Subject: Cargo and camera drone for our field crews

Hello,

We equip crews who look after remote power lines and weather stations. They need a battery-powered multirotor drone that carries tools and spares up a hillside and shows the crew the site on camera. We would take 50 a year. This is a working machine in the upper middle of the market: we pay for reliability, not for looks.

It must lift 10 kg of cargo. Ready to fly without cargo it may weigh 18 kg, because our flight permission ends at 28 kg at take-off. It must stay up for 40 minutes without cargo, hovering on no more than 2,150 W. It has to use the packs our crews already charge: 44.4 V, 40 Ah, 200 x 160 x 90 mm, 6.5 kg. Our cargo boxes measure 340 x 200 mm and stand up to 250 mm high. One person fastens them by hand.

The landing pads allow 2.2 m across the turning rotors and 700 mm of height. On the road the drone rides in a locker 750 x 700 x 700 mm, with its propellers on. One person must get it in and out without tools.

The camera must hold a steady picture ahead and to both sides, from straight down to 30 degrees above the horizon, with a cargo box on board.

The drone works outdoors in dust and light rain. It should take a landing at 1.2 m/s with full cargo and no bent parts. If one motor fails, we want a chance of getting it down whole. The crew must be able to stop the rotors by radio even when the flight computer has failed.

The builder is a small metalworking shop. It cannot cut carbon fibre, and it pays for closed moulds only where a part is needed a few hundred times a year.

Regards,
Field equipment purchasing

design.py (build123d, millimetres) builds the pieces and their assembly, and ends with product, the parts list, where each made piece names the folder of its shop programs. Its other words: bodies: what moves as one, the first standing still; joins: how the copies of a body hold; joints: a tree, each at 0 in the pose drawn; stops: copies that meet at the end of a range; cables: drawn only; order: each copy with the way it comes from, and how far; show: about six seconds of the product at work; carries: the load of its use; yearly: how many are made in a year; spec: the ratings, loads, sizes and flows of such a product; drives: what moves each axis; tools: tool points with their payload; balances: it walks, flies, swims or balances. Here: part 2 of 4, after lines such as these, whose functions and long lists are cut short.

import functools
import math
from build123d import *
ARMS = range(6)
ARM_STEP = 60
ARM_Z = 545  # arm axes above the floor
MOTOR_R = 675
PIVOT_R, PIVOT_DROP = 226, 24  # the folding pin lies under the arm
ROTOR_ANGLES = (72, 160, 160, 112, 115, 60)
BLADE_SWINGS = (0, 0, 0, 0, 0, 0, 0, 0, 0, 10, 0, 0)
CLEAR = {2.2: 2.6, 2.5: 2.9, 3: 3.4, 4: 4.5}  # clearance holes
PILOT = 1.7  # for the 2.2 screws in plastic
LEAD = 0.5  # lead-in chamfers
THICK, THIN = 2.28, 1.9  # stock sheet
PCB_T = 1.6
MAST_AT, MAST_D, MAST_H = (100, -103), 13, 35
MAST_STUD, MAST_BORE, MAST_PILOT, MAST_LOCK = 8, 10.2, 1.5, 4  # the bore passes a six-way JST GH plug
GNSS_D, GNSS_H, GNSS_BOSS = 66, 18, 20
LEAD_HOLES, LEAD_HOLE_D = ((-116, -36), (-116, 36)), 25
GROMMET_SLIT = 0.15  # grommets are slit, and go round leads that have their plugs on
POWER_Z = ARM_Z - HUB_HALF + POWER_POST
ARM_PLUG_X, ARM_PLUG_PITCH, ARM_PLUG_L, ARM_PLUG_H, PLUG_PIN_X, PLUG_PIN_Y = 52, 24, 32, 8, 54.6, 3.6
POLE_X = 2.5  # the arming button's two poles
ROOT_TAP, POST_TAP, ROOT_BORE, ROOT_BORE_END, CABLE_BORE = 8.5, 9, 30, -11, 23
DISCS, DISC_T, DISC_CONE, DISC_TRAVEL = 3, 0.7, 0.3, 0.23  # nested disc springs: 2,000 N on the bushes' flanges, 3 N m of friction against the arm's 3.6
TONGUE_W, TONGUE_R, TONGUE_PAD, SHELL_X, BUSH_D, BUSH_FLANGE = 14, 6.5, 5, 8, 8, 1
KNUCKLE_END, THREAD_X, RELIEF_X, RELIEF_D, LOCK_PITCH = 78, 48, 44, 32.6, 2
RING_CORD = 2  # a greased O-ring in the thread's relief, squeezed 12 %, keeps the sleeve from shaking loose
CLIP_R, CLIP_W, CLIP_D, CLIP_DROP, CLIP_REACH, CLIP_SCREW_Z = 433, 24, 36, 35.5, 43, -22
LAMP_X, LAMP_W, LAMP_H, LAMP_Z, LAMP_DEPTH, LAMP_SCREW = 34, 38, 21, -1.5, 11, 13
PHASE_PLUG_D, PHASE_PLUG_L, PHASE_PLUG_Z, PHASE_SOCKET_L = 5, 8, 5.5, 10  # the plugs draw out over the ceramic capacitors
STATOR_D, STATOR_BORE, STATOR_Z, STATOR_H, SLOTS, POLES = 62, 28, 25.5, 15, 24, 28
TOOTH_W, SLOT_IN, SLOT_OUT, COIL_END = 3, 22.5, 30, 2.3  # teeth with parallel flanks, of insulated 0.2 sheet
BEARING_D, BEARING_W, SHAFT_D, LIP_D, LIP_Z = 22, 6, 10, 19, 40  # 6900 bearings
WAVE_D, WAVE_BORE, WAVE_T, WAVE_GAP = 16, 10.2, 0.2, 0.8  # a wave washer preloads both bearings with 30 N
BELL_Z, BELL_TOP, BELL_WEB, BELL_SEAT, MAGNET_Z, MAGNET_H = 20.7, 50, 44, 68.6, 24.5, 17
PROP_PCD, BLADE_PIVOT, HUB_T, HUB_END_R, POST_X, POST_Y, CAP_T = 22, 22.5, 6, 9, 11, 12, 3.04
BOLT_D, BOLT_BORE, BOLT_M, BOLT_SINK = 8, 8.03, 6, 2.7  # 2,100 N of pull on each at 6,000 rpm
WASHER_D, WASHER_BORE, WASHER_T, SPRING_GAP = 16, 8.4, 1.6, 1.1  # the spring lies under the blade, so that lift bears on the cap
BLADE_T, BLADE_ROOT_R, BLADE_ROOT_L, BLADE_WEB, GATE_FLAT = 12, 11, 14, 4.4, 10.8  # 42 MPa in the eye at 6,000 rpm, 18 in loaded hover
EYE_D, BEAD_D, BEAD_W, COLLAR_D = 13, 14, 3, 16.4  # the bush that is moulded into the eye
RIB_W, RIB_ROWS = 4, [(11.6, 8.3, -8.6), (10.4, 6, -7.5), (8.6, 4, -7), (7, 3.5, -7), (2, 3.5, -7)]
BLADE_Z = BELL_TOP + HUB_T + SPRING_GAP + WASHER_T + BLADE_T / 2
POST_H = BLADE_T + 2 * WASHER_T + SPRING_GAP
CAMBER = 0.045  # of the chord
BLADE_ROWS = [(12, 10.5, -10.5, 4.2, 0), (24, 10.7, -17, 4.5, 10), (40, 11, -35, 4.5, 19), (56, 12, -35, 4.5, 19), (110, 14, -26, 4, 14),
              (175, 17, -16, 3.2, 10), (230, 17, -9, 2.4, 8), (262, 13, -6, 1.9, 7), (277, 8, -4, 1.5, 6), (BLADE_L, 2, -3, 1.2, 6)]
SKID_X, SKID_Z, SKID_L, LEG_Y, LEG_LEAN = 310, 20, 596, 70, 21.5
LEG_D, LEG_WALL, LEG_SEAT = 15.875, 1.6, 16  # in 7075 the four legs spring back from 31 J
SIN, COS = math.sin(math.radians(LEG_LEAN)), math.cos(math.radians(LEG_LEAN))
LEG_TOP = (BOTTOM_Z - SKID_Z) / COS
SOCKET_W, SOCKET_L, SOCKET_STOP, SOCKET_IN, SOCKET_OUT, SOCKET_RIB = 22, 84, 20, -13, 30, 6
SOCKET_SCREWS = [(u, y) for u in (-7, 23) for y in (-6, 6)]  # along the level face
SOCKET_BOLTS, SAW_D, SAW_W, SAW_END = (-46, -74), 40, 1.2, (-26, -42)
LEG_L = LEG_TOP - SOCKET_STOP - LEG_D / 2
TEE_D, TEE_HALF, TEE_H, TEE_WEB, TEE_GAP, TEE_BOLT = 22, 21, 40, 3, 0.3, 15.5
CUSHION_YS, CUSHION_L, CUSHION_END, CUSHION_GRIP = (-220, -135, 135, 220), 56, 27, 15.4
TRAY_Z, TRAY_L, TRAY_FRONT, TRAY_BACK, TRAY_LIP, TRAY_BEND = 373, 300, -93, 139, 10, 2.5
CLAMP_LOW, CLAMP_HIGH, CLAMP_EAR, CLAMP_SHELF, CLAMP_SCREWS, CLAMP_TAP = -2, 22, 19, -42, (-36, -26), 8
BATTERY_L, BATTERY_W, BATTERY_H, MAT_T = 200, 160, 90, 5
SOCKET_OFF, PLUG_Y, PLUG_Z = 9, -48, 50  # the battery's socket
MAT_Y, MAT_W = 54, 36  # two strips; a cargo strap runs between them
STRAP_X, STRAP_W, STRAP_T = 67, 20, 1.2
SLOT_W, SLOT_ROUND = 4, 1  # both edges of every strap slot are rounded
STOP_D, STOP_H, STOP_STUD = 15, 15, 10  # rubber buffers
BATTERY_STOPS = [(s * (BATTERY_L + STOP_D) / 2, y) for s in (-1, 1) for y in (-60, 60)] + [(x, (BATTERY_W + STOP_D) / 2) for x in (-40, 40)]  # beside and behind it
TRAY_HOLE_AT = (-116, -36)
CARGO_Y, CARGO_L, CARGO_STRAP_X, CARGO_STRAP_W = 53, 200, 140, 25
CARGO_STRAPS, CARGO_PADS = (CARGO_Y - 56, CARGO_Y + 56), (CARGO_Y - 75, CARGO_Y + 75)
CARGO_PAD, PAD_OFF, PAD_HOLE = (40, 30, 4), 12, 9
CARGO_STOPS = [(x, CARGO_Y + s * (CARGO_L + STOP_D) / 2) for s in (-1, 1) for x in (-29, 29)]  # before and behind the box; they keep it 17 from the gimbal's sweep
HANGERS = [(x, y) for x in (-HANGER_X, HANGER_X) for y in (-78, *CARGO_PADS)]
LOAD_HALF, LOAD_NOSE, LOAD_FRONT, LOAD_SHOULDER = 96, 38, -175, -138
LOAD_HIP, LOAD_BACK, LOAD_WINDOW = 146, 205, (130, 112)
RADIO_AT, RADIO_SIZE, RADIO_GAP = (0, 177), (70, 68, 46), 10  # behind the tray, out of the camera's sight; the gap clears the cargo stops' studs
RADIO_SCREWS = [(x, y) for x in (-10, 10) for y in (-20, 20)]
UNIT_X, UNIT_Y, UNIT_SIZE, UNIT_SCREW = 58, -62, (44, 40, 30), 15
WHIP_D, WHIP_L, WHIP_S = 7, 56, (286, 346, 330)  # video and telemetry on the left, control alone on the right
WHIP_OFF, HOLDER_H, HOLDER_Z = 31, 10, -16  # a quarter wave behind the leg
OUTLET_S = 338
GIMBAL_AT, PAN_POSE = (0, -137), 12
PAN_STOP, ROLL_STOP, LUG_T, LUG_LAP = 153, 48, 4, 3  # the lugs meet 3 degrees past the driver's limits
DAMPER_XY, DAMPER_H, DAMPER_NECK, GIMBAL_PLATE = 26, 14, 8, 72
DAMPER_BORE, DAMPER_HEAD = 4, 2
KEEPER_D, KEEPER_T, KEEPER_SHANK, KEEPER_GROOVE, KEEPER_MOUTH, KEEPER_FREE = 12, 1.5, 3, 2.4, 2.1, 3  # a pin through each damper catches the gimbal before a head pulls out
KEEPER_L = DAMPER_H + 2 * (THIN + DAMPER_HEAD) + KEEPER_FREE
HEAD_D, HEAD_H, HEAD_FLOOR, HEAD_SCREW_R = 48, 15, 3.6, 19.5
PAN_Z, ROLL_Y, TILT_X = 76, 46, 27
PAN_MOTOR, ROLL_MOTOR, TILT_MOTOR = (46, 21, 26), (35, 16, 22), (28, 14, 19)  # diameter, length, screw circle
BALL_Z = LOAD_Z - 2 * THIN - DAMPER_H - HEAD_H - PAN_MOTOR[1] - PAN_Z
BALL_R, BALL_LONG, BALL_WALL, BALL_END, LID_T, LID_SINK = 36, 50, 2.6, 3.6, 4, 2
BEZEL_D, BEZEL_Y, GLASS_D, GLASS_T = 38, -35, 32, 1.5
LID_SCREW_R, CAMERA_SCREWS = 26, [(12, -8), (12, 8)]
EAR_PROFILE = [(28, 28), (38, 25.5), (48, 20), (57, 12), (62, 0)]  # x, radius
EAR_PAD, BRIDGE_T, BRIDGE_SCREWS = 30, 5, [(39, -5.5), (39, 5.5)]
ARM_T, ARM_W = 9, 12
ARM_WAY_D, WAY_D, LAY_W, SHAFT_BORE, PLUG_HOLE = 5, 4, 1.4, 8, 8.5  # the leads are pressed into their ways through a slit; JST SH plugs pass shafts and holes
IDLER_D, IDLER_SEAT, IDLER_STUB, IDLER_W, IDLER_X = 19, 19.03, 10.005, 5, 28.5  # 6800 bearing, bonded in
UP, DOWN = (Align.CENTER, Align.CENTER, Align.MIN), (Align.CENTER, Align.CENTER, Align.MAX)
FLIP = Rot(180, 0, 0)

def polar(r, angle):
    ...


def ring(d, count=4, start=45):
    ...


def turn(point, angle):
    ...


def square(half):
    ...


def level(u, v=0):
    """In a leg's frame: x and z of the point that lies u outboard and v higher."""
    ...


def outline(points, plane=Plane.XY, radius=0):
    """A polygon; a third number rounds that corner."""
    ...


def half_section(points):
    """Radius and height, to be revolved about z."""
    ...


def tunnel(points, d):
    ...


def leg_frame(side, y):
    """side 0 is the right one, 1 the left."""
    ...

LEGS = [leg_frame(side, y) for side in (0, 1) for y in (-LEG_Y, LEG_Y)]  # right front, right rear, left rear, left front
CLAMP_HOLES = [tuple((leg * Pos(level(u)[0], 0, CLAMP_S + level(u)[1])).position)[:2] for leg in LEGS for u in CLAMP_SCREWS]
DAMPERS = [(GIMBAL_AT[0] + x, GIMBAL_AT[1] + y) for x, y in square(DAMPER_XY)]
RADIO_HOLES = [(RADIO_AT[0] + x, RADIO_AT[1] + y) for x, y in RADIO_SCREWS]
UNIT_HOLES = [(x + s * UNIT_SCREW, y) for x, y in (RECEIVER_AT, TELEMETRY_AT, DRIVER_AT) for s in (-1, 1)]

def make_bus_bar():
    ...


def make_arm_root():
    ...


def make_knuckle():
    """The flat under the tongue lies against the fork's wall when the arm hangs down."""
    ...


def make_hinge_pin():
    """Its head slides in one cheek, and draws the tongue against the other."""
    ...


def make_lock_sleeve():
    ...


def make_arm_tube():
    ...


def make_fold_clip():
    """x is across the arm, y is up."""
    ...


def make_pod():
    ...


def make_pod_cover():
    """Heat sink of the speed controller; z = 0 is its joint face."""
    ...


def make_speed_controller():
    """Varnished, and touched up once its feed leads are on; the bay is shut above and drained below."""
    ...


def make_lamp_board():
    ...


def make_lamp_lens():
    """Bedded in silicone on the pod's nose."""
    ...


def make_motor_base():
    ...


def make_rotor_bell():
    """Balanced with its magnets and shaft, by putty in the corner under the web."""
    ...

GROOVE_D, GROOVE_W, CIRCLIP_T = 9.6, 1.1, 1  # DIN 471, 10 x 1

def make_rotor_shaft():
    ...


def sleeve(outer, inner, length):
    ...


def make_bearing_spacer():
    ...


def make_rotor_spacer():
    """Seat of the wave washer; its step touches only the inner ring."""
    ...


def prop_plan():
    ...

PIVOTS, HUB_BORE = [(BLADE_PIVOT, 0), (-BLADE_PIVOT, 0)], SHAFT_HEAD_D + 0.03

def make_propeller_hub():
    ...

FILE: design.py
def make_propeller_cap():
    """Located by the shoulders of both blade bolts."""
    with BuildPart() as cap:
        extrude(prop_plan(), CAP_T)
        with Locations(*[Pos(x, y, 0) * FLIP for x, y in PIVOTS]):
            CounterSinkHole(BOLT_BORE / 2, BOLT_BORE / 2 + 0.3, CAP_T, 90)
        with Locations(*[(x, y, CAP_T) for x, y in ring(PROP_PCD)]):
            Hole(CLEAR[3] / 2)
    return cap.part


BOLT_SHANK, BOLT_THREAD = HUB_T - BOLT_SINK + POST_H + CAP_T, 10
BOLT_NECK, BOLT_RELIEF, BOLT_HEAD_D, BOLT_HEAD_H, BOLT_KEY = 4.6, 1.5, 12, 2.5, 4
BOLT_PROFILE = [(BOLT_M / 2 - 0.7, -BOLT_THREAD), (BOLT_M / 2, 0.7 - BOLT_THREAD), (BOLT_M / 2, 0), (BOLT_D / 2 - 0.2, 0), (BOLT_D / 2 - 0.01, 0.2), (BOLT_D / 2 - 0.01, BOLT_SHANK), (BOLT_HEAD_D / 2, BOLT_SHANK)]


def make_blade_bolt():
    """A shoulder screw, M6; its low head is sunk in the hub, and the blade is stacked on it."""
    top = BOLT_SHANK + BOLT_HEAD_H
    with BuildPart() as bolt:
        revolve(half_section([(0, -BOLT_THREAD), *BOLT_PROFILE, (BOLT_HEAD_D / 2, top - LEAD), (BOLT_HEAD_D / 2 - LEAD, top), (0, top)]), Axis.Z)
        revolve(half_section([(BOLT_NECK / 2, -BOLT_RELIEF), (BOLT_D, -BOLT_RELIEF), (BOLT_D, 0), (BOLT_NECK / 2, 0)]), Axis.Z, mode=Mode.SUBTRACT)
        with BuildSketch(Plane.XY.offset(top)):
            RegularPolygon(BOLT_KEY / 2, 6, major_radius=False)
        extrude(amount=-BOLT_HEAD_H, mode=Mode.SUBTRACT)
        with Locations((0, 0, top)):
            Hole(BOLT_KEY / 2 + 0.05, BOLT_HEAD_H + 0.5)
    return bolt.part


def blade_stations():
    """The rows at close steps, on curves that never overshoot them."""
    rows = BLADE_ROWS
    rates = [[(v - u) / (b[0] - a[0]) for u, v in zip(a, b)] for a, b in zip(rows, rows[1:])]
    slopes = [rates[0], *([2 * p * q / (p + q) if p * q > 0 else 0 for p, q in zip(a, b)] for a, b in zip(rates, rates[1:])), rates[-1]]
    out = []
    for a, b, m, n in zip(rows, rows[1:], slopes, slopes[1:]):
        h = b[0] - a[0]
        steps = max(3, round(h / 20))
        for t in (k / steps for k in range(steps)):
            out.append([(1 + 2 * t) * (1 - t) ** 2 * u + t * (1 - t) ** 2 * h * p + t * t * (3 - 2 * t) * v + t * t * (t - 1) * h * q for u, v, p, q in zip(a, b, m, n)])
    return out + [rows[-1]]


def camber(row, f):
    """The point on the mean line at the fraction f of the chord."""
    x, lead, trail, _, angle = row
    y = lead + (trail - lead) * f
    return Vector(x, y, y * math.tan(math.radians(angle)) + 4 * CAMBER * (lead - trail) * f * (1 - f) * min(angle / 10, 1))


def aerofoil(row):
    edge = 0.45
    half = lambda f: Vector(0, 0, (row[3] / 2 - edge * 0.33) * 2.6 * math.sqrt(f) * (1 - f) + edge * f)
    steps = [(k / 7) ** 2 for k in range(1, 8)]
    below = [*steps[:-1], 1 - 0.02 * row[4] / (row[1] - row[2])]  # the underside ends early, which squares the trailing edge
    points = [camber(row, f) + half(f) for f in steps[::-1]] + [camber(row, 0)] + [camber(row, f) - half(f) for f in below]
    return Wire([Edge.make_spline(points, parameters=list(range(len(points)))), Edge.make_line(points[-1], points[0])])


def rib_section(row, height, y):
    """Widest at the mean line, where the mould parts."""
    middle = camber(row, (y - row[1]) / (row[2] - row[1]))
    wide, narrow = RIB_W / 2, RIB_W / 2 - height / 2 * math.tan(math.radians(1.5))
    return Wire.make_polygon([middle + Vector(0, s * u, s * v) for s in (-1, 1) for u, v in ((narrow, -height / 2), (wide, 0), (narrow, height / 2))])


def blade_root():
    """A deep loop round the bush, whose flanks run out into the blade as two ribs."""
    with BuildPart() as root:
        with BuildSketch():
            Circle(BLADE_ROOT_R)
            split(bisect_by=Plane.YZ.offset(-GATE_FLAT))
            split(bisect_by=Plane.YZ.offset(1), keep=Keep.BOTTOM)
            Circle(COLLAR_D / 2)
        extrude(amount=BLADE_T / 2, both=True, taper=1)
        with BuildSketch():
            Rectangle(BLADE_ROOT_L, 2 * BLADE_ROOT_R, align=(Align.MIN, Align.CENTER))
        extrude(amount=BLADE_WEB / 2, both=True, taper=1)
    rows = [((0, *BLADE_ROWS[0][1:]), RIB_ROWS[0]), *zip(BLADE_ROWS, RIB_ROWS)]
    return [*[Solid.make_loft([rib_section(row, rib[0], rib[side]) for row, rib in rows], ruled=True) for side in (1, 2)], root.part]


BUSH_PROFILE = [(EYE_D / 2, BLADE_T / 2), (EYE_D / 2, BEAD_W / 2), (BEAD_D / 2, BEAD_W / 2), (BEAD_D / 2, -BEAD_W / 2), (EYE_D / 2, -BEAD_W / 2), (EYE_D / 2, -BLADE_T / 2)]


def make_blade_bush():
    with BuildPart() as bush:
        revolve(half_section([(BOLT_BORE / 2, BLADE_T / 2), *BUSH_PROFILE, (BOLT_BORE / 2, -BLADE_T / 2)]), Axis.Z)
    return bush.part


@functools.cache
def make_blade_ccw():
    with BuildPart() as blade:
        add(Solid.make_loft([aerofoil(row) for row in blade_stations()]))
        for feature in blade_root():
            add(feature)
        revolve(half_section([(0, BLADE_T / 2), *BUSH_PROFILE, (0, -BLADE_T / 2)]), Axis.Z, mode=Mode.SUBTRACT)
    return blade.part


def make_blade_cw():
    with BuildPart() as blade:
        add(make_blade_ccw())
        mirror(about=Plane.XZ, mode=Mode.REPLACE)
    return blade.part


# a blade folds until its root meets the rounded corner of the hub's post
POST_CORNER = (POST_X - 1 - BLADE_PIVOT, POST_Y - 1)
BLADE_FOLD = round(math.degrees(math.atan2(POST_CORNER[1], POST_CORNER[0]) - math.asin((BLADE_ROOT_R + 1) / math.hypot(*POST_CORNER))), 1)


# ================================================================ landing gear
def make_leg_socket():
    """z runs up the leg; the origin lies on the face under the hub."""
    r = SOCKET_W / 2
    knee = (SOCKET_OUT - r * COS) / SIN
    with BuildPart() as socket:
        extrude(outline([level(SOCKET_IN), level(SOCKET_IN, -4), (-r, -8, 6), (-r, -SOCKET_L), (r, -SOCKET_L), (r, -knee, 10), level(SOCKET_OUT)], Plane.XZ), r, both=True)
        for side in (-1, 1):
            extrude(outline([(r, -20, 3.3), level(SOCKET_OUT + 12, -14), (r + 12, -knee - 8), (r, -knee - 8)], Plane.XZ.offset(side * (r + SOCKET_RIB / 2) / 2)), (r - SOCKET_RIB / 2) / 2, both=True, mode=Mode.SUBTRACT)
        with Locations(Pos(0, 0, -SOCKET_L) * FLIP):
            CounterSinkHole(LEG_SEAT / 2, LEG_SEAT / 2 + LEAD, SOCKET_L - SOCKET_STOP, 90)
        with BuildSketch(Plane.XZ):
            SlotCenterPoint((SAW_END[0], -SOCKET_L), SAW_END, SAW_D)
        extrude(amount=SAW_W / 2, both=True, mode=Mode.SUBTRACT)
        with Locations(*[Pos(0, r, z) * Rot(-90, 0, 0) for z in SOCKET_BOLTS]):
            Hole(CLEAR[3] / 2, SOCKET_W)
        with Locations(*[Rot(0, LEG_LEAN, 0) * Pos(u, y, 0) for u, y in SOCKET_SCREWS]):
            Hole(4 / 2, ROOT_TAP)
    return socket.part


LEG_HOLES = [LEG_TOP + z - LEG_D / 2 for z in SOCKET_BOLTS]


def make_leg():
    with BuildPart() as leg:
        add(sleeve(LEG_D, LEG_D - 2 * LEG_WALL, LEG_L))
        with Locations(*[Pos(0, LEG_D / 2, z) * Rot(-90, 0, 0) for z in LEG_HOLES]):
            Hole(3.2 / 2, LEG_D)
    return leg.part


def make_skid():
    with BuildPart() as skid:
        with BuildSketch(Plane.XZ):
            Circle(LEG_D / 2)
            Circle(LEG_D / 2 - LEG_WALL, mode=Mode.SUBTRACT)
        extrude(amount=SKID_L / 2, both=True)
        with Locations(*[Pos(LEG_D / 2, y, 0) * Rot(0, 90, 0) for y in (-LEG_Y, LEG_Y)]):
            Hole(3.2 / 2, LEG_D)
    return skid.part


TEE_BOLTS = [(-TEE_BOLT, TEE_BOLT), (TEE_BOLT, TEE_BOLT)]


def tee_room():
    """Where skid and leg lie: x along the skid, y up the leg."""
    with BuildPart() as room:
        Cylinder(LEG_D / 2, 2 * TEE_HALF + 10, rotation=(0, 90, 0))
        Cylinder(LEG_D / 2 + 0.02, TEE_H + 5, rotation=(-90, 0, 0), align=UP)
    return room.part


def make_tee_half():
    r = TEE_D / 2
    with BuildPart() as half:
        Cylinder(r, 2 * TEE_HALF, rotation=(0, 90, 0))
        Cylinder(r - 0.2, TEE_H, rotation=(-90, 0, 0), align=UP)
        extrude(outline([(-TEE_HALF, 0), (TEE_HALF, 0), (TEE_HALF, 19, 4), (r - 1, 33), (1 - r, 33), (-TEE_HALF, 19, 4)]), TEE_GAP + TEE_WEB)
        with Locations((0, 0, LEG_D / 2)):
            Cone(4.2, 4, r - LEG_D / 2 + 0.5, align=UP)  # seat of the cross bolt
        split(bisect_by=Plane.XY.offset(TEE_GAP))
        extrude(outline([(-TEE_HALF, -r - 1), (TEE_HALF, -r - 1), (TEE_HALF, TEE_H), (-TEE_HALF, TEE_H)]), r + 1, taper=1.5, mode=Mode.INTERSECT)
        add(tee_room(), mode=Mode.SUBTRACT)
        with Locations(*[(x, y, r + 1) for x, y in [(0, 0), *TEE_BOLTS]]):
            Hole(CLEAR[3] / 2)
    return half.part


def make_skid_cushion():
    with BuildPart() as cushion:
        with BuildSketch(Plane.XZ):
            with BuildLine():
                ThreePointArc((CUSHION_END / 2 + 2, -CUSHION_L / 2 + 4), (SKID_Z, 0), (CUSHION_END / 2 + 2, CUSHION_L / 2 - 4))
                Polyline((CUSHION_END / 2 + 2, CUSHION_L / 2 - 4), (CUSHION_END / 2 - 2, CUSHION_L / 2), (CUSHION_GRIP / 2, CUSHION_L / 2), (CUSHION_GRIP / 2, -CUSHION_L / 2),
                         (CUSHION_END / 2 - 2, -CUSHION_L / 2), (CUSHION_END / 2 + 2, -CUSHION_L / 2 + 4))
            make_face()
        revolve(axis=Axis.Z)
    return cushion.part


CLAMP_PINCH = (13.5, (CLAMP_LOW + CLAMP_HIGH) / 2)


def make_tray_clamp():
    """z runs up the leg; the origin lies in the tray's top face."""
    r = SOCKET_W / 2
    with BuildPart() as clamp:
        extrude(outline([level(CLAMP_SHELF), level(CLAMP_SHELF, 12), (-r - 5, CLAMP_HIGH), (CLAMP_EAR, CLAMP_HIGH, 5), (CLAMP_EAR, CLAMP_LOW, 5), level(-CLAMP_LOW / SIN)], Plane.XZ), r, both=True)
        with Locations((0, 0, CLAMP_HIGH)):
            CounterSinkHole(LEG_SEAT / 2, LEG_SEAT / 2 + LEAD, 40, 90)
        with Locations((0, 0, CLAMP_HIGH)):
            Box(CLAMP_EAR, SAW_W, 40, align=(Align.MIN, Align.CENTER, Align.MAX), mode=Mode.SUBTRACT)
        with Locations(Pos(CLAMP_PINCH[0], r, CLAMP_PINCH[1]) * Rot(-90, 0, 0)):
            CounterBoreHole(4 / 2, CLEAR[4] / 2, r, SOCKET_W)
        with Locations(*[Rot(0, LEG_LEAN, 0) * Pos(u, 0, 0) * FLIP for u in CLAMP_SCREWS]):
            Hole(4 / 2, CLAMP_TAP)
    return clamp.part


STRAP_Y = BATTERY_W / 2 + STRAP_T / 2
TRAY_WINDOWS = [(x, y) for x in (-28, 28) for y in (-40, 40)]


def strap_slots():
    with BuildSketch() as slots:
        with Locations(*[(x, y) for x in (-STRAP_X, STRAP_X) for y in (-STRAP_Y, STRAP_Y)]):
            SlotCenterToCenter(STRAP_W, SLOT_W)
        with Locations(*[(x, y) for x in (-CARGO_STRAP_X, CARGO_STRAP_X) for y in CARGO_STRAPS]):
            SlotCenterToCenter(CARGO_STRAP_W, SLOT_W, rotation=90)
    return slots.sketch


def make_battery_tray():
    """z = 0 is the top face; front and back edges are folded down."""
    a, b, t = TRAY_FRONT, TRAY_BACK, THICK
    with BuildPart() as tray:
        extrude(outline([(a, -TRAY_LIP), (a, 0, TRAY_BEND + t), (b, 0, TRAY_BEND + t), (b, -TRAY_LIP), (b - t, -TRAY_LIP), (b - t, -t, TRAY_BEND), (a + t, -t, TRAY_BEND), (a + t, -TRAY_LIP)], Plane.YZ), TRAY_L / 2, both=True)
        with BuildSketch():
            with Locations(*CLAMP_HOLES, *HANGERS, *BATTERY_STOPS):
                Circle(CLEAR[4] / 2)
            with Locations(*TRAY_WINDOWS):
                RectangleRounded(44, 44, 8)
            with Locations(TRAY_HOLE_AT):
                Circle(LEAD_HOLE_D / 2)
        extrude(amount=-t, mode=Mode.SUBTRACT)
        extrude(strap_slots(), -t, mode=Mode.SUBTRACT)
        fillet(tray.edges(Select.LAST).filter_by(Plane.XY), SLOT_ROUND)
    return tray.part


def make_battery_mat():
    with BuildPart() as mat:
        with BuildSketch():
            RectangleRounded(BATTERY_L - 6, MAT_W, 6)
        extrude(amount=MAT_T)
    return mat.part


def make_payload_deck():
    side = [(LOAD_NOSE, LOAD_FRONT), (LOAD_HALF, LOAD_SHOULDER), (LOAD_HALF, LOAD_HIP), (LOAD_NOSE, LOAD_BACK)]
    with BuildPart() as deck:
        with BuildSketch():
            add(outline(side + [(-x, y) for x, y in side[::-1]], radius=8))
            with Locations(*HANGERS, *CARGO_STOPS):
                Circle(CLEAR[4] / 2, mode=Mode.SUBTRACT)
            with Locations(*RADIO_HOLES, *UNIT_HOLES):
                Circle(CLEAR[3] / 2, mode=Mode.SUBTRACT)
            with Locations(*DAMPERS):
                Circle(DAMPER_NECK / 2, mode=Mode.SUBTRACT)
            with Locations(GIMBAL_AT):
                Circle(LEAD_HOLE_D / 2, mode=Mode.SUBTRACT)
            with Locations((0, CARGO_Y)):
                RectangleRounded(*LOAD_WINDOW, 20, mode=Mode.SUBTRACT)  # lightening
        extrude(amount=THIN)
    return deck.part


def make_cargo_pad():
    """Grips the cargo. It lies round a hanger's screw, and stands 1.8 above its head."""
    with BuildPart() as pad:
        with BuildSketch():
            with Locations((-PAD_OFF, 0)):
                RectangleRounded(*CARGO_PAD[:2], 4)
            Circle(PAD_HOLE / 2, mode=Mode.SUBTRACT)
        extrude(amount=CARGO_PAD[2])
    return pad.part


def make_antenna_holder():
    """A spacer between leg and antenna; one tie runs round all three."""
    lean = math.asin((LEG_D - WHIP_D) / 2 / WHIP_OFF)
    flank = [((LEG_D / 2 - y * math.sin(lean)) / math.cos(lean), y) for y in (5, WHIP_OFF - 2)]
    with BuildPart() as holder:
        with BuildSketch():
            add(outline(flank + [(-x, y) for x, y in flank[::-1]]))
            Circle(LEG_D / 2, mode=Mode.SUBTRACT)
            with Locations((0, WHIP_OFF)):
                Circle(WHIP_D / 2, mode=Mode.SUBTRACT)
            with Locations((0, (WHIP_OFF + (LEG_D - WHIP_D) / 2) / 2)):
                SlotOverall(13, 4, rotation=90, mode=Mode.SUBTRACT)
        extrude(amount=HOLDER_H)
    return holder.part


# ================================================================ gimbal
HEAD_SCREWS = ring(2 * HEAD_SCREW_R, 4, 0)
ROLL_BACK = ROLL_Y + ROLL_MOTOR[1]
TILT_BACK = TILT_X + TILT_MOTOR[1]
ARM_WAY = [(0, 0, PAN_Z + 8), (0, 0, PAN_Z - ARM_T / 2 - 0.5), (0, 30, PAN_Z - ARM_T / 2 - 0.5), (0, ROLL_BACK + ARM_T / 2 + 0.5, 24), (0, ROLL_BACK + ARM_T / 2 + 0.5, 0), (0, ROLL_BACK - 8, 0)]
BRIDGE_WAY = [(0, ROLL_Y + 8, 0), (0, ROLL_Y - 5, 0), (-20, ROLL_Y - 7, 0), (-TILT_BACK - 5, EAR_PAD + 4, 0), (-TILT_BACK - 5, 0, 0), (-TILT_X, 0, 0)]
WAY_BEND = 5
HEAD_Z, PAN_LUG = PAN_Z + PAN_MOTOR[1], HEAD_D / 2 + 1
BRIDGE_HALF = 11
ROLL_LUG = (BRIDGE_HALF + ARM_W / 2 * math.sin(math.radians(ROLL_STOP))) / math.cos(math.radians(ROLL_STOP))  # the bridge's top meets the lug's edge


def make_gimbal_plate():
    with BuildPart() as plate:
        with BuildSketch():
            RectangleRounded(GIMBAL_PLATE, GIMBAL_PLATE, 10)
            with Locations(*square(DAMPER_XY)):
                Circle(DAMPER_NECK / 2, mode=Mode.SUBTRACT)
            with Locations(*HEAD_SCREWS):
                Circle(CLEAR[2.2] / 2, mode=Mode.SUBTRACT)
            Circle(16 / 2, mode=Mode.SUBTRACT)
        extrude(amount=THIN)
    return plate.part


def make_pan_head():
    """A cup on the pan motor, with room for the cable to twist, and a tab that stops the arm's lug."""
    tab = [turn((-ARM_W / 2, y), PAN_STOP) for y in (HEAD_D / 2 - 2, PAN_LUG + LUG_T)]
    with BuildPart() as head:
        Cylinder(HEAD_D / 2, HEAD_H, align=UP)
        with Locations((HEAD_D / 2 + 2, 0, LUG_LAP + 1)):
            Box(18, 14, 9, align=UP)  # socket housing
        extrude(outline(tab + [(-x, y) for x, y in tab[::-1]]), LUG_LAP + 2)
        with BuildSketch(Plane.XY.offset(HEAD_FLOOR)):
            Circle(HEAD_D / 2 - 2.5)
            with PolarLocations(HEAD_SCREW_R + 2, 4):
                SlotOverall(10, 6, mode=Mode.SUBTRACT)
        extrude(amount=HEAD_H, mode=Mode.SUBTRACT)
        with Locations((0, 0, HEAD_H)):
            Hole(10 / 2)
            with Locations(*ring(PAN_MOTOR[2])):
                Hole(CLEAR[2.5] / 2)
            with Locations(*HEAD_SCREWS):
                Hole(PILOT / 2, 9)
    return head.part


def make_pan_arm():
    back = ROLL_BACK + ARM_T + 1
    with BuildPart() as arm:
        with Locations((0, 0, PAN_Z)):
            Cylinder(PAN_MOTOR[0] / 2, 5, align=DOWN)
        with Locations(Plane.XZ.offset(-ROLL_BACK)):
            Cylinder(ROLL_MOTOR[0] / 2, 5, align=DOWN)
        extrude(outline([(-7, PAN_Z), (33, PAN_Z, 14), (back, 26, 14), (back, -8, 2), (ROLL_BACK, -8), (ROLL_BACK, 22, 6), (27, PAN_Z - ARM_T - 1, 6), (-7, PAN_Z - ARM_T - 1, 4)], Plane.YZ), ARM_W / 2, both=True)
        with Locations((0, PAN_LUG, PAN_Z - 2)):
            Box(ARM_W, LUG_T, PAN_MOTOR[1] + LUG_LAP + 2, align=(Align.CENTER, Align.MIN, Align.MIN))
        with Locations((0, ROLL_BACK, ROLL_LUG)):
            Box(ARM_W, ROLL_MOTOR[1] + 5, LUG_T, align=(Align.CENTER, Align.MAX, Align.MIN))
        add(tunnel(ARM_WAY, ARM_WAY_D), mode=Mode.SUBTRACT)
        extrude(outline([*[p[1:] for p in ARM_WAY[1:-1]], (back + 1, 0), (back + 1, HEAD_Z + HEAD_H), (0, HEAD_Z + HEAD_H)], Plane.YZ), LAY_W / 2, both=True, mode=Mode.SUBTRACT)
        with Locations(Plane.XZ.offset(-ROLL_BACK)):
            Hole(PLUG_HOLE / 2, ARM_T + 1)
        with Locations(*[(x, y, PAN_Z) for x, y in ring(PAN_MOTOR[2])]):
            Hole(CLEAR[2.5] / 2, 5)
        with Locations(*[Pos(x, back, z) * Rot(-90, 0, 0) for x, z in ring(ROLL_MOTOR[2])]):
            CounterBoreHole(CLEAR[2.5] / 2, 5.2 / 2, back - ROLL_BACK - 5, back - ROLL_BACK)
    return arm.part


def make_roll_bridge():
    end, top = TILT_BACK + 9, EAR_PAD + BRIDGE_T + 2
    with BuildPart() as bridge:
        with BuildSketch():
            with BuildLine():
                ThreePointArc((-32, EAR_PAD), (0, BALL_R + 1.5), (32, EAR_PAD))
                Polyline((32, EAR_PAD), (end, EAR_PAD), (end, top - 1), (end - 3, top + 1), (17, ROLL_Y), (-17, ROLL_Y), (3 - end, top + 1), (-end, top - 1), (-end, EAR_PAD), (-32, EAR_PAD))
            make_face()
        extrude(amount=BRIDGE_HALF, both=True)
        add(tunnel(BRIDGE_WAY[:4] + [(BRIDGE_WAY[3][0], EAR_PAD - 8, 0)], WAY_D), mode=Mode.SUBTRACT)
        extrude(outline([*[p[:2] for p in BRIDGE_WAY[1:-1]], (0, 0)]), LAY_W / 2, both=True, mode=Mode.SUBTRACT)
        with Locations(Plane.XZ):
            Hole(PLUG_HOLE / 2)
        with Locations(*[Pos(x, BALL_R - 1, z) * Rot(90, 0, 0) for x, z in ring(ROLL_MOTOR[2])]):
            CounterBoreHole(CLEAR[2.5] / 2, 5.2 / 2, ROLL_Y - 5 - BALL_R + 1, 12)
        with Locations(*[Pos(s * x, ROLL_Y, z) * Rot(-90, 0, 0) for s in (-1, 1) for x, z in BRIDGE_SCREWS]):
            CounterBoreHole(CLEAR[2.2] / 2, 4.8 / 2, ROLL_Y - EAR_PAD - BRIDGE_T, ROLL_Y - EAR_PAD)
    return bridge.part


def ear_body():
    """A dome along z with a pad for the bridge at +y."""
    foot = EAR_PROFILE[0][0]
    with BuildPart() as ear:
        with BuildSketch(Plane.XZ):
            with BuildLine():
                Spline(*[(r, x) for x, r in EAR_PROFILE], tangents=((-0.2, 1), (-1, 0)))
                Polyline((0, EAR_PROFILE[-1][0]), (0, foot), (EAR_PROFILE[0][1], foot))
            make_face()
        revolve(axis=Axis.Z)
        extrude(outline([(0, foot), (EAR_PAD, foot), (EAR_PAD, TILT_BACK + 9), (0, TILT_BACK + 12)], Plane.YZ), 9, both=True)
        with Locations(*[Pos(z, EAR_PAD, x) * Rot(-90, 0, 0) for x, z in BRIDGE_SCREWS]):
            Hole(PILOT / 2, 10)
    return ear.part


def make_motor_ear():
    with BuildPart() as ear:
        add(ear_body())
        with Locations((0, 0, TILT_BACK)):
            Cylinder(TILT_MOTOR[0] / 2 + 1, TILT_BACK, align=DOWN, mode=Mode.SUBTRACT)
            Cylinder(10 / 2, 8, align=UP, mode=Mode.SUBTRACT)
        with Locations(Pos(0, EAR_PAD, TILT_BACK + 5) * Rot(-90, 0, 0)):
            Hole(WAY_D / 2, EAR_PAD)
        with Locations((0, 0, TILT_BACK + 5)):
            Box(LAY_W, EAR_PAD, TILT_BACK, align=(Align.CENTER, Align.MIN, Align.MAX), mode=Mode.SUBTRACT)
        with Locations(*[(x, y, EAR_PROFILE[-1][0]) for x, y in ring(TILT_MOTOR[2])]):
            CounterBoreHole(CLEAR[2.5] / 2, 5.2 / 2, EAR_PROFILE[-1][0] - TILT_BACK - 5)
    return ear.part


def make_idler_ear():
    with BuildPart() as ear:
        add(ear_body())
        revolve(half_section([(0, TILT_X), (IDLER_D / 2 + 1.5, TILT_X), (IDLER_SEAT / 2, IDLER_X), (IDLER_SEAT / 2, IDLER_X + IDLER_W), (8, IDLER_X + IDLER_W + 1.5), (8, TILT_BACK), (0, TILT_BACK + 8)]), Axis.Z, mode=Mode.SUBTRACT)
    return ear.part


def barrel(inset, x0, x1):
    radius = lambda x: BALL_R * math.sqrt(1 - (x / BALL_LONG) ** 2) - inset
    with BuildSketch() as flat:
        with BuildLine():
            ThreePointArc((x0, radius(x0)), (0, radius(0)), (x1, radius(x1)))
            Polyline((x1, radius(x1)), (x1, 0), (x0, 0), (x0, radius(x0)))
        make_face()
    return flat.sketch


LID_X = TILT_X - LID_T
LID_SCREWS = ring(2 * LID_SCREW_R, 3, 0)
LID_R = [round(BALL_R * math.sqrt(1 - (x / BALL_LONG) ** 2), 1) for x in (LID_X, TILT_X)]
LID_PROFILE = [(IDLER_STUB / 2 - 0.3, IDLER_X + IDLER_W), (IDLER_STUB / 2, IDLER_X + IDLER_W - 0.3), (IDLER_STUB / 2, IDLER_X), (6.3, IDLER_X), (6.3, TILT_X), (LID_R[1], TILT_X), (LID_R[0], LID_X)]


def make_camera_shell():
    with BuildPart() as shell:
        revolve(barrel(0, -TILT_X, LID_X), Axis.X)
        with Locations(Plane.XZ):
            Cylinder(BEZEL_D / 2, -BEZEL_Y - 8, align=UP)
        with Locations(Plane.XZ.offset(-BEZEL_Y - 8)):
            Cone(BEZEL_D / 2, BEZEL_D / 2 - 1, 8, align=UP)
        with Locations(Plane.XZ.offset(-BEZEL_Y)):
            Cylinder(BEZEL_D / 2, 5, align=UP, mode=Mode.SUBTRACT)
        revolve(barrel(BALL_WALL, BALL_END - TILT_X, LID_X), Axis.X, mode=Mode.SUBTRACT)
        with BuildSketch(Plane.YZ.offset(LID_X)):
            with PolarLocations(LID_SCREW_R + 1.2, 3):
                SlotOverall(8.4, 6)
        extrude(amount=BALL_END - TILT_X - LID_X)
        with Locations(Plane.XZ.offset(-BEZEL_Y)):
            CounterBoreHole(GLASS_D / 2 - 2, GLASS_D / 2 + 0.1, GLASS_T + 0.5, 12)
        with Locations(Plane.YZ.offset(LID_X)):
            with Locations(*LID_SCREWS):
                Hole(PILOT / 2, 9)
        with Locations(Plane.YZ.offset(BALL_END - TILT_X)):
            Hole(PLUG_HOLE / 2, BALL_END)
            with Locations(*ring(TILT_MOTOR[2])):
                Hole(CLEAR[2.5] / 2, BALL_END)
    return shell.part


def make_camera_lid():
    """Heat sink of the camera, with the idler's stub; the tilt axis is z."""
    with BuildPart() as lid:
        revolve(half_section([(0, IDLER_X + IDLER_W), *LID_PROFILE, (0, LID_X)]), Axis.Z)
        with Locations(*[(x, y, TILT_X) for x, y in LID_SCREWS]):
            CounterBoreHole(CLEAR[2.2] / 2, 4.8 / 2, LID_SINK, LID_T)
        with Locations(*[(x, y, TILT_X) for x, y in CAMERA_SCREWS]):
            CounterBoreHole(CLEAR[2.5] / 2, 5.2 / 2, LID_SINK, LID_T)
    return lid.part

# ================================================================ bought parts
def screw(d, length, head_d, head_h, key, domed=False):
    with BuildPart() as part:
        crown = [(head_d / 2, head_h * 0.2), (head_d * 0.4, head_h * 0.65), (head_d * 0.22, head_h)] if domed else [(head_d / 2, head_h * 0.9), (head_d * 0.45, head_h)]
        revolve(half_section([(0, -length), (d * 0.38, -length), (d / 2, d * 0.12 - length), (d / 2, 0), (head_d / 2, 0), *crown, (0, head_h)]), Axis.Z)
        with BuildSketch(Plane.XY.offset(head_h)):
            RegularPolygon(key / 2, 6, major_radius=False)
        extrude(amount=-head_h * 0.55, mode=Mode.SUBTRACT)
    return part.part


def make_cap_screw(d, length):  # ISO 4762
    return screw(d, length, {2.5: 4.5, 3: 5.5, 4: 7}[d], d, {2.5: 2, 3: 2.5, 4: 3}[d])


def make_button_screw(d, length):  # ISO 7380
    return screw(d, length, *{2.5: (4.7, 1.4, 1.5), 3: (5.7, 1.65, 2), 4: (7.6, 2.2, 2.5)}[d], domed=True)


def make_tapping_screw(d, length):
    head_d, head_h = {2.2: (4.2, 1.83), 2.9: (5.5, 2.41)}[d]
    with BuildPart() as part:
        revolve(half_section([(0, -length), (d / 10, -length), (d / 2, 0.8 * d - length), (d / 2, 0), (head_d / 2, 0), (head_d / 2, head_h * 0.58), (head_d / 3, head_h), (0, head_h)]), Axis.Z)
        with Locations(Pos(0, 0, head_h), Pos(0, 0, head_h) * Rot(0, 0, 90)):
            Box(head_d / 2, d / 4, head_h / 2, align=DOWN, mode=Mode.SUBTRACT)
    return part.part


def make_set_screw():  # ISO 4026 M3 x 5
    with BuildPart() as part:
        revolve(half_section([(0, -5), (1.15, -5), (1.5, -4.64), (1.5, 0), (0, 0)]), Axis.Z)
        with BuildSketch():
            RegularPolygon(0.75, 6, major_radius=False)
        extrude(amount=-2, mode=Mode.SUBTRACT)
    return part.part


def make_nut(d, flats, height, collar=0):
    with BuildPart() as nut:
        with BuildSketch():
            RegularPolygon(flats / 2, 6, major_radius=False)
        extrude(amount=height)
        if collar:
            with Locations((0, 0, height)):
                Cone(flats * 0.47, flats * 0.4, collar, align=UP)
        Cylinder(d / 2, height + collar, align=UP, mode=Mode.SUBTRACT)
    return nut.part


def make_standoff(length, stud=0):  # M3, 5.5 across flats
    with BuildPart() as post:
        Cylinder(0.59 * 5.5, length, align=UP)
        chamfer(post.edges().filter_by(GeomType.CIRCLE), 0.08 * 5.5)
        with BuildSketch():
            RegularPolygon(5.5 / 2, 6, major_radius=False, rotation=30)
        extrude(amount=length, mode=Mode.INTERSECT)
        with Locations((0, 0, length)):
            Hole(3 / 2, 4.5 if stud else length)
        if stud:
            revolve(half_section([(0, -stud), (1.2, -stud), (1.5, 0.3 - stud), (1.5, -0.75), (1.175, -0.75), (1.175, 0), (0, 0)]), Axis.Z)
    return post.part


def make_disc_spring():  # DIN 2093 A 12.5, drawn free
    with BuildPart() as disc:
        revolve(half_section([(12.5 / 2, 0), (12.5 / 2, DISC_T), (6.2 / 2, DISC_T + DISC_CONE), (6.2 / 2, DISC_CONE)]), Axis.Z)
    return disc.part


def make_wave_washer():
    """Three waves; drawn 0.2 higher than its room, and 0.43 higher when free."""
    wave = (WAVE_GAP + 0.2 - WAVE_T) / 2
    edge = lambda d: Edge.make_spline([(*polar(d / 2, a), wave + wave * math.cos(math.radians(3 * a))) for a in range(0, 360, 10)], periodic=True)
    with BuildPart() as washer:
        extrude(Face.make_surface_from_curves(edge(WAVE_BORE), edge(WAVE_D)), WAVE_T, dir=(0, 0, 1))
    return washer.part


def make_flanged_bush():
    with BuildPart() as bush:
        revolve(half_section([(3.02, BUSH_FLANGE), (6, BUSH_FLANGE), (6, 0), (BUSH_D / 2, 0), (BUSH_D / 2, -4.5), (3.7, -5), (3.02, -5)]), Axis.Z)
    return bush.part


def make_outer_ring(outer, inner, width):
    """With its shields, and its balls as one ring."""
    with BuildPart() as part:
        lip = outer / 2 - 1.5
        revolve(half_section([(inner / 2 + 0.2, 0.3), (lip, 0.3), (lip, 0), (outer / 2, 0), (outer / 2, width), (lip, width), (lip, width - 0.3), (inner / 2 + 0.2, width - 0.3)]), Axis.Z)
        with Locations((0, 0, width / 2)):
            Torus((outer + SHAFT_D) / 4, (outer - SHAFT_D) / 4 - 1.25)
    return part.part


def make_inner_ring(outer, inner, width):
    with BuildPart() as part:
        add(sleeve(inner, SHAFT_D, width))
        with Locations((0, 0, width / 2)):
            Torus((outer + SHAFT_D) / 4, (outer - SHAFT_D) / 4 - 1.23, mode=Mode.SUBTRACT)
    return part.part


def make_o_ring():
    with BuildPart() as seal:
        Torus((RELIEF_D + RING_CORD) / 2, RING_CORD / 2)
    return seal.part


def make_circlip():  # DIN 471, 10 x 1
    with BuildPart() as clip:
        with BuildSketch():
            with Locations((0, 0.36)):
                Circle(GROOVE_D / 2 + 1.44)
            with Locations((0, -5.3)):
                RectangleRounded(8.4, 5, 1.2)
            Circle(GROOVE_D / 2, mode=Mode.SUBTRACT)
            Rectangle(2.4, 10, align=(Align.CENTER, Align.MAX), mode=Mode.SUBTRACT)
            with Locations((-2.7, -6.2), (2.7, -6.2)):
                Circle(0.75, mode=Mode.SUBTRACT)
        extrude(amount=CIRCLIP_T)
    return clip.part


def make_spring_washer():
    """Bowed; drawn 0.2 higher than its room, and 1 higher when free."""
    r, thickness, top = 15.5 / 2, 0.33, SPRING_GAP + 0.2
    with BuildPart() as washer:
        with BuildSketch(Plane.XZ):
            with BuildLine():
                ThreePointArc((-r, 0), (0, top - thickness), (r, 0))
                ThreePointArc((-r, thickness), (0, top), (r, thickness))
                Line((-r, 0), (-r, thickness))
                Line((r, 0), (r, thickness))
            make_face()
        extrude(amount=r, both=True)
        add(Pos(0, 0, -1) * sleeve(2 * r - 0.1, WASHER_BORE, top + 2), mode=Mode.INTERSECT)
    return washer.part


def make_battery_stop():
    with BuildPart() as buffer:
        revolve(outline([(0, -STOP_STUD), (1.6, -STOP_STUD), (2, 0.4 - STOP_STUD), (2, 0), (STOP_D / 2, 0), (STOP_D / 2, STOP_H, 1.5), (0, STOP_H)], Plane.XZ), Axis.Z)
    return buffer.part


def stator_slots():
    with BuildSketch() as slots:
        Circle(SLOT_OUT)
        Circle(SLOT_IN, mode=Mode.SUBTRACT)
        with PolarLocations((SLOT_IN + SLOT_OUT) / 2, SLOTS):
            Rectangle(SLOT_OUT - SLOT_IN + 1, TOOTH_W, mode=Mode.SUBTRACT)
    return slots.sketch


def make_stator():
    with BuildPart() as stator:
        with BuildSketch():
            Circle(STATOR_D / 2)
            add(stator_slots(), mode=Mode.SUBTRACT)
            with PolarLocations(STATOR_D / 2, SLOTS, start_angle=180 / SLOTS):
                Rectangle(3, 1.6, mode=Mode.SUBTRACT)
            Circle(STATOR_BORE / 2, mode=Mode.SUBTRACT)
        extrude(amount=STATOR_H)
    return stator.part


def make_windings():
    with BuildPart() as coils:
        extrude(stator_slots(), STATOR_H)
        for face, end in ((0, -COIL_END), (STATOR_H, STATOR_H + COIL_END)):
            revolve(half_section([(SLOT_IN, face), (SLOT_OUT, face), (SLOT_OUT, end, 1.5), (SLOT_IN, end, 1.5)]), Axis.Z)
    return coils.part


def make_magnet_ring():
    with BuildPart() as rotor:
        with BuildSketch():
            Circle(BELL_SEAT / 2 - 0.03)
            Circle(STATOR_D / 2 + 0.4, mode=Mode.SUBTRACT)
            with PolarLocations(STATOR_D / 2 + 0.5, POLES):
                Rectangle(3, 1.2, mode=Mode.SUBTRACT)
        extrude(amount=MAGNET_H)
    return rotor.part


def make_block(length, width, height, radius=2):
    with BuildPart() as block:
        with BuildSketch():
            RectangleRounded(length, width, radius)
        extrude(amount=height)
    return block.part


def make_grommet(hole, bore, outer):
    """For a 2 mm panel, which lies under z = 0."""
    with BuildPart() as grommet:
        with Locations((0, 0, 1), (0, 0, -3)):
            Cylinder(outer / 2, 2)
        fillet(grommet.edges(), 0.8)
        Cylinder(hole / 2, 2, align=DOWN)
        Hole(bore / 2)
        fillet(grommet.edges().filter_by(GeomType.CIRCLE).filter_by(lambda edge: abs(edge.radius - bore / 2) < 0.01), 0.4)
        Box(outer, GROMMET_SLIT, 10, align=(Align.MIN, Align.CENTER, Align.CENTER), mode=Mode.SUBTRACT)
    return grommet.part


def make_arm_plug():
    """XT60 board socket with its plug: keyed by two bevels."""
    with BuildPart() as plug:
        extrude(outline([(-8, 0), (8, 0), (8, ARM_PLUG_H - 2.5), (5.5, ARM_PLUG_H), (-5.5, ARM_PLUG_H), (-8, ARM_PLUG_H - 2.5)], Plane.YZ), ARM_PLUG_L)
    return plug.part


def make_phase_plug():
    """A bullet socket that lies on the board, with its plug."""
    with BuildPart() as plug:
        Box(PHASE_SOCKET_L, PHASE_PLUG_D + 0.4, PHASE_PLUG_Z + PHASE_PLUG_D / 2 + 0.2, align=UP)
        with Locations(Pos(-PHASE_SOCKET_L / 2, 0, PHASE_PLUG_Z) * Rot(0, -90, 0)):
            Cylinder(PHASE_PLUG_D / 2, PHASE_PLUG_L, align=UP)
    return plug.part


def make_arming_button():
    with BuildPart() as button:
        revolve(half_section([(0, 1.8), (4.5, 1.8), (4.5, 1.5), (6.5, 1.5), (7, 0), (6, 0), (6, -12), (5, -12), (5, -18), (0, -18)]), Axis.Z)
        with Locations(*[(x, y, -18) for x in (-POLE_X, POLE_X) for y in (-1.3, 1.3)]):
            Box(2, 0.5, 5, align=DOWN)
    return button.part


def make_gnss_antenna():
    """Its socket lies at the floor of the mast's seat."""
    r, seat, boss = GNSS_D / 2, MAST_D / 2 + 0.05, GNSS_BOSS / 2
    with BuildPart() as antenna:
        revolve(outline([(seat + LEAD, 0), (boss, 0, 1), (boss, MAST_STUD - 1), (r, GNSS_H - 6, 1.5), (r - 1, GNSS_H - 2, 2), (0, GNSS_H), (0, MAST_STUD), (seat, MAST_STUD), (seat, LEAD)], Plane.XZ), Axis.Z)
        with Locations(Pos(0, boss, MAST_LOCK) * Rot(-90, 0, 0)):
            Hole(3 / 2, 5)
    return antenna.part


def make_skid_cap():
    with BuildPart() as cap:
        revolve(outline([(0, 2.5), (9.3, 2.5, 2.4), (9.3, -12), (LEG_D / 2 - 0.1, -12), (LEG_D / 2 - 0.1, 0), (0, 0)], Plane.XZ), Axis.Z)
    return cap.part


def make_battery():
    with BuildPart() as pack:
        Box(BATTERY_L, BATTERY_W, BATTERY_H, align=UP)
        fillet(pack.edges(), 3)
        with BuildSketch(*[Plane.YZ.offset(s * (BATTERY_L / 2 - 8)) for s in (-1, 1)]):  # seams of the end caps
            with Locations((0, BATTERY_H / 2)):
                Rectangle(BATTERY_W, BATTERY_H)
                RectangleRounded(BATTERY_W - 1.2, BATTERY_H - 1.2, 2.4, mode=Mode.SUBTRACT)
        extrude(amount=0.5, both=True, mode=Mode.SUBTRACT)
        with Locations((BATTERY_L / 2 + SOCKET_OFF, PLUG_Y, PLUG_Z)):
            Box(2 * SOCKET_OFF, 32, 34, align=DOWN)
            Box(10, 24, 14, align=DOWN, mode=Mode.SUBTRACT)
    return pack.part


def make_battery_plug():
    with BuildPart() as plug:
        Box(10, 24, 14, align=DOWN)
        with BuildSketch():
            RectangleRounded(14, 28, 4)
        extrude(amount=20)
    return plug.part


def make_battery_strap():
    w, top, low = BATTERY_W / 2, MAT_T + BATTERY_H, -THICK
    with BuildPart() as strap:
        extrude(outline([(-w - STRAP_T, low - STRAP_T, 1.3), (w + STRAP_T, low - STRAP_T, 1.3), (w + STRAP_T, top + STRAP_T, 3 + STRAP_T), (-w - STRAP_T, top + STRAP_T, 3 + STRAP_T)], Plane.YZ), STRAP_W / 2, both=True)
        extrude(outline([(-w, low), (w, low), (w, top, 3), (-w, top, 3)], Plane.YZ), STRAP_W / 2, both=True, mode=Mode.SUBTRACT)
    return strap.part


def make_cargo_strap():
    """Stowed: drawn tight over the tray and back under the battery's straps, with its spare length folded below."""
    w, low = CARGO_STRAP_X - SLOT_W / 2, -THICK - STRAP_T
    loop = lambda more: outline([(-w - more, low - more), (w + more, low - more), (w + more, more), (-w - more, more)], Plane.XZ, SLOT_ROUND + more)
    with BuildPart() as strap:
        extrude(loop(STRAP_T), CARGO_STRAP_W / 2, both=True)
        extrude(outline([(-55, low), (55, low), (55, low - 9 * STRAP_T, 4), (-55, low - 9 * STRAP_T, 4)], Plane.XZ), CARGO_STRAP_W / 2, both=True)
        extrude(loop(0), CARGO_STRAP_W / 2, both=True, mode=Mode.SUBTRACT)
    return strap.part


SMA_Z, SPARE_SMA_Z, SMA_Y, SMA_L = -9, -30, 0, 10


def make_video_radio():
    length, width, height = RADIO_SIZE
    with BuildPart() as radio:
        Box(*RADIO_SIZE, align=DOWN)
        fillet(radio.edges().filter_by(Axis.Z), 4)
        with BuildSketch(Plane.YZ.offset(6 - length / 2)):  # seam of the end cover
            with Locations((0, -height / 2)):
                Rectangle(width, height)
                Rectangle(width - 1, height - 1, mode=Mode.SUBTRACT)
        extrude(amount=0.6, mode=Mode.SUBTRACT)
        with Locations(Plane(origin=(0, -width / 2, -height / 2), x_dir=(1, 0, 0), z_dir=(0, -1, 0))):
            with GridLocations(length - 26, height - 8, 2, 2):
                Cylinder(2, 0.8, align=UP)  # screw heads
            with Locations((length / 2 - 11, 0)):
                Cylinder(4.5, 3, align=UP)  # service socket
                Cylinder(3, 3, align=UP, mode=Mode.SUBTRACT)
        with Locations(Pos(-length / 2, SMA_Y, SMA_Z) * Rot(0, -90, 0)):
            Cylinder(4, SMA_L, align=UP)  # SMA socket and plug
        with Locations(Pos(-length / 2, SMA_Y, SPARE_SMA_Z) * Rot(0, -90, 0)):
            Cylinder(4, 6, align=UP)  # second socket, capped
        with Locations(*RADIO_SCREWS):
            Hole(3 / 2, 10)
    return radio.part


def make_deck_unit():
    with BuildPart() as unit:
        add(make_block(*UNIT_SIZE, 3))
        with Locations((0, -UNIT_SIZE[1] / 2, UNIT_SIZE[2])):
            with GridLocations(6, 0, 6, 1):
                Box(2.5, 2, UNIT_SIZE[2] - 12, align=DOWN, mode=Mode.SUBTRACT)  # cooling ribs
        with Locations(Pos(-UNIT_SCREW, 0, 0) * FLIP, Pos(UNIT_SCREW, 0, 0) * FLIP):
            Hole(3 / 2, 6)
    return unit.part


def make_whip():
    with BuildPart() as whip:
        Cylinder(WHIP_D / 2, WHIP_L, align=DOWN)
        fillet(whip.edges().group_by(Axis.Z)[0], 2.5)
    return whip.part


OUTLET_SIZE = (22, 11, 42)


def make_outlet():  # XT90
    with BuildPart() as outlet:
        with BuildSketch():
            RectangleRounded(*OUTLET_SIZE[:2], 3)
        extrude(amount=-OUTLET_SIZE[2])
        with Locations(Pos(-5.5, 0, -OUTLET_SIZE[2]) * FLIP, Pos(5.5, 0, -OUTLET_SIZE[2]) * FLIP):
            Hole(4.5 / 2, 10)
    return outlet.part


def make_cable_tie(circles):
    """Drawn tight round circles (x, y, radius), given anticlockwise."""
    def loop(more):
        edges, ways = [], []
        for a, b in zip(circles, circles[1:] + circles[:1]):
            ways.append(math.degrees(math.atan2(b[1] - a[1], b[0] - a[0]) - math.acos((a[2] - b[2]) / math.dist(a[:2], b[:2]))))
        spot = lambda c, way: Vector(c[:2]) + Vector(polar(c[2] + more, way))
        for a, b, before, after in zip(circles, circles[1:] + circles[:1], ways[-1:] + ways, ways):
            edges += [Edge.make_three_point_arc(spot(a, before), spot(a, before + (after - before) % 360 / 2), spot(a, after)), Edge.make_line(spot(a, after), spot(b, after))]
        return Wire(edges)

    with BuildPart() as tie:
        extrude(Face(loop(1.1), [loop(0)]), 3.6, dir=(0, 0, 1))
        with Locations((circles[0][0], -circles[0][2] - 2.8, 1.8)):
            Box(5, 4.4, 5)
    return tie.part


def make_damper():
    n, t, top = DAMPER_NECK / 2, THIN, DAMPER_H / 2 + THIN + DAMPER_HEAD
    half = [(DAMPER_BORE / 2, top), (n + 1, top), (n + 2, DAMPER_H / 2 + t), (n, DAMPER_H / 2 + t), (n, DAMPER_H / 2), (n + 2, DAMPER_H / 2), (n + 1.5, DAMPER_H / 2 - 1.5)]
    with BuildPart() as damper:
        with BuildSketch(Plane.XZ):
            with BuildLine():
                Polyline(*half)
                Polyline(*[(r, -z) for r, z in half])
                ThreePointArc(half[-1], (8, 0), (half[-1][0], -half[-1][1]))
                Line(half[0], (DAMPER_BORE / 2, -top))
            make_face()
        revolve(axis=Axis.Z)
    return damper.part


def make_damper_pin():
    """Its collar sticks in the damper's upper head; the shank hangs free in the bore."""
    collar, shank, groove, tip = DAMPER_BORE / 2 + 0.1, KEEPER_SHANK / 2, KEEPER_GROOVE / 2, -KEEPER_L - KEEPER_T
    with BuildPart() as pin:
        revolve(half_section([(0, KEEPER_T), (KEEPER_D / 2, KEEPER_T, 1), (KEEPER_D / 2, 0), (collar, 0), (collar, -DAMPER_HEAD), (shank, -DAMPER_HEAD - THIN), (shank, -KEEPER_L),
                              (groove, -KEEPER_L), (groove, tip), (shank, tip), (shank, tip - 2), (shank - LEAD, tip - 2 - LEAD), (0, tip - 2 - LEAD)]), Axis.Z)
    return pin.part


def make_damper_washer():
    """Its mouth springs over the pin's groove from the side."""
    mouth = [(0, KEEPER_MOUTH / 2), (1, KEEPER_MOUTH / 2), (KEEPER_D / 2, KEEPER_SHANK / 2)]
    with BuildPart() as washer:
        with BuildSketch():
            Circle(KEEPER_D / 2)
            Circle(KEEPER_GROOVE / 2, mode=Mode.SUBTRACT)
            add(outline([(x, -y) for x, y in mouth] + mouth[::-1]), mode=Mode.SUBTRACT)
        extrude(amount=-KEEPER_T)
    return washer.part


def make_gimbal_rotor(d, length, circle):
    """z = 0 is the rotor's face; the hollow shaft runs up into the stator."""
    bore = SHAFT_BORE / 2
    with BuildPart() as rotor:
        revolve(half_section([(bore, 0), (d / 2 - 0.6, 0), (d / 2, 0.6), (d / 2, length - 7.4), (bore + 1, length - 7.4), (bore + 1, length - 1), (bore, length - 1)]), Axis.Z)
        with Locations(*[Pos(x, y, 0) * FLIP for x, y in ring(circle)]):
            Hole(2.5 / 2, 6)
    return rotor.part


def make_gimbal_stator(d, length, circle):
    bore = SHAFT_BORE / 2
    with BuildPart() as stator:
        revolve(half_section([(bore + 1.03, length - 7), (d / 2, length - 7), (d / 2, length), (bore, length), (bore, length - 0.9), (bore + 1.03, length - 0.9)]), Axis.Z)
        with Locations(*[(x, y, length) for x, y in ring(circle)]):
            Hole(2.5 / 2, 6)
    return stator.part


CAMERA_BACK, CAMERA_Y, CAMERA_W, GYRO = -15, 4, 28, (14, 12, 3)


def make_camera_block():
    with BuildPart() as camera:
        with Locations((CAMERA_BACK, CAMERA_Y, 0)):
            Box(LID_X - CAMERA_BACK, CAMERA_W, CAMERA_W, align=(Align.MIN, Align.CENTER, Align.CENTER))
        with Locations(Plane.XZ.offset(10)):
            Cylinder(12, 14, align=UP)
        with Locations(Plane.YZ.offset(LID_X)):
            with Locations(*CAMERA_SCREWS):
                Hole(2.5 / 2, 6)
    return camera.part


def make_disc(d, t):
    with BuildPart() as disc:
        Cylinder(d / 2, t, align=UP)
    return disc.part


# ================================================================ places
ARM_AT = [Rot(0, 0, ARM_STEP * k) * Pos(0, 0, ARM_Z) for k in ARMS]
HINGES = [arm * Pos(PIVOT_R, 0, 0) for arm in ARM_AT]
PINS = [hinge * Pos(0, 0, -PIVOT_DROP) * Rot(90, 0, 0) for hinge in HINGES]
PODS = [arm * Pos(MOTOR_R, 0, 0) for arm in ARM_AT]
ROTORS = [pod * Rot(0, 0, ROTOR_ANGLES[k] - ARM_STEP * k) for k, pod in enumerate(PODS)]
BLADES = [ROTORS[n // 2] * Rot(0, 0, 180 * n) * Pos(BLADE_PIVOT, 0, BLADE_Z) * Rot(0, 0, swing) for n, swing in enumerate(BLADE_SWINGS)]
ALONG_X = Plane.YZ.location
LAMPS = [pod * Pos(LAMP_X, 0, LAMP_Z) * ALONG_X for pod in PODS]
CLIPS = [arm * Pos(CLIP_R, 0, 0) * ALONG_X for arm in ARM_AT]
SKIDS = [leg_frame(side, 0) for side in (0, 1)]
TEES = [leg * ALONG_X for leg in LEGS]
PLUG_ROWS = (0, 1, -1, 0, 1, -1)  # each arm's plug along its edge of the power board
PLUGS = [Rot(0, 0, 180 * (k in (2, 3, 4))) * Pos(ARM_PLUG_X, ARM_PLUG_PITCH * PLUG_ROWS[k], POWER_Z + PCB_T) for k in ARMS]
HOLDERS = [LEGS[k] * Pos(0, 0, s) * Rot(0, 0, angle) for (k, angle), s in zip(((3, 180), (3, 180), (0, 0)), WHIP_S)]
WHIPS = [holder * Pos(0, WHIP_OFF, 0) for holder in HOLDERS]
OUTLET_Y = (LEG_D + OUTLET_SIZE[1]) / 2
OUTLET = LEGS[2] * Pos(0, OUTLET_Y, OUTLET_S)
GIMBAL = Pos(*GIMBAL_AT, BALL_Z)
BALL = GIMBAL * Rot(0, 0, PAN_POSE)
ROLL_AT = BALL * Pos(0, ROLL_Y, 0) * Rot(-90, 0, 0)
LEFT, RIGHT = BALL * Rot(0, -90, 0), BALL * Rot(0, 90, 0)

if __name__ == "__main__":
    root, knuckle, lock_sleeve, arm_tube, fold_clip = make_arm_root(), make_knuckle(), make_lock_sleeve(), make_arm_tube(), make_fold_clip()
    pod, pod_cover, esc, lamp_board, lens = make_pod(), make_pod_cover(), make_speed_controller(), make_lamp_board(), make_lamp_lens()
    motor_base, bell, shaft, bearing_spacer, rotor_spacer = make_motor_base(), make_rotor_bell(), make_rotor_shaft(), make_bearing_spacer(), make_rotor_spacer()
    stator, windings, magnets, circlip = make_stator(), make_windings(), make_magnet_ring(), make_circlip()
    inner_ring, outer_ring = make_inner_ring(BEARING_D, 13.8, BEARING_W), make_outer_ring(BEARING_D, 13.8, BEARING_W)
    prop_hub, prop_cap, blade_ccw, blade_cw = make_propeller_hub(), make_propeller_cap(), make_blade_ccw(), make_blade_cw()
    leg_socket, leg, skid, tee_half, cushion, tray_clamp = make_leg_socket(), make_leg(), make_skid(), make_tee_half(), make_skid_cushion(), make_tray_clamp()
    bus_bar, arm_plug, strap, deck_unit, whip, damper, skid_cap = make_bus_bar(), make_arm_plug(), make_battery_strap(), make_deck_unit(), make_whip(), make_damper(), make_skid_cap()
    damper_pin, damper_washer = make_damper_pin(), make_damper_washer()
    cap = functools.cache(make_cap_screw)
    button = functools.cache(make_button_screw)
    tapping = functools.cache(make_tapping_screw)
    bush, set_screw, hinge_pin, disc_spring, blade_bolt, blade_bush = make_flanged_bush(), make_set_screw(), make_hinge_pin(), make_disc_spring(), make_blade_bolt(), make_blade_bush()
    nut_m3, nut_m4, nut_m5, washer_m5 = make_nut(3, 5.5, 2.4, 1.6), make_nut(4, 7, 3.2, 1.8), make_nut(5, 8, 4.7, 1.5), sleeve(10, 5.3, 1)
    nut_m6, washer_m6 = make_nut(6, 10, 5.2, 1.8), sleeve(12, 6.4, 1.6)
    blade_washer, spring_washer, wave_washer = sleeve(WASHER_D, WASHER_BORE, WASHER_T), make_spring_washer(), make_wave_washer()
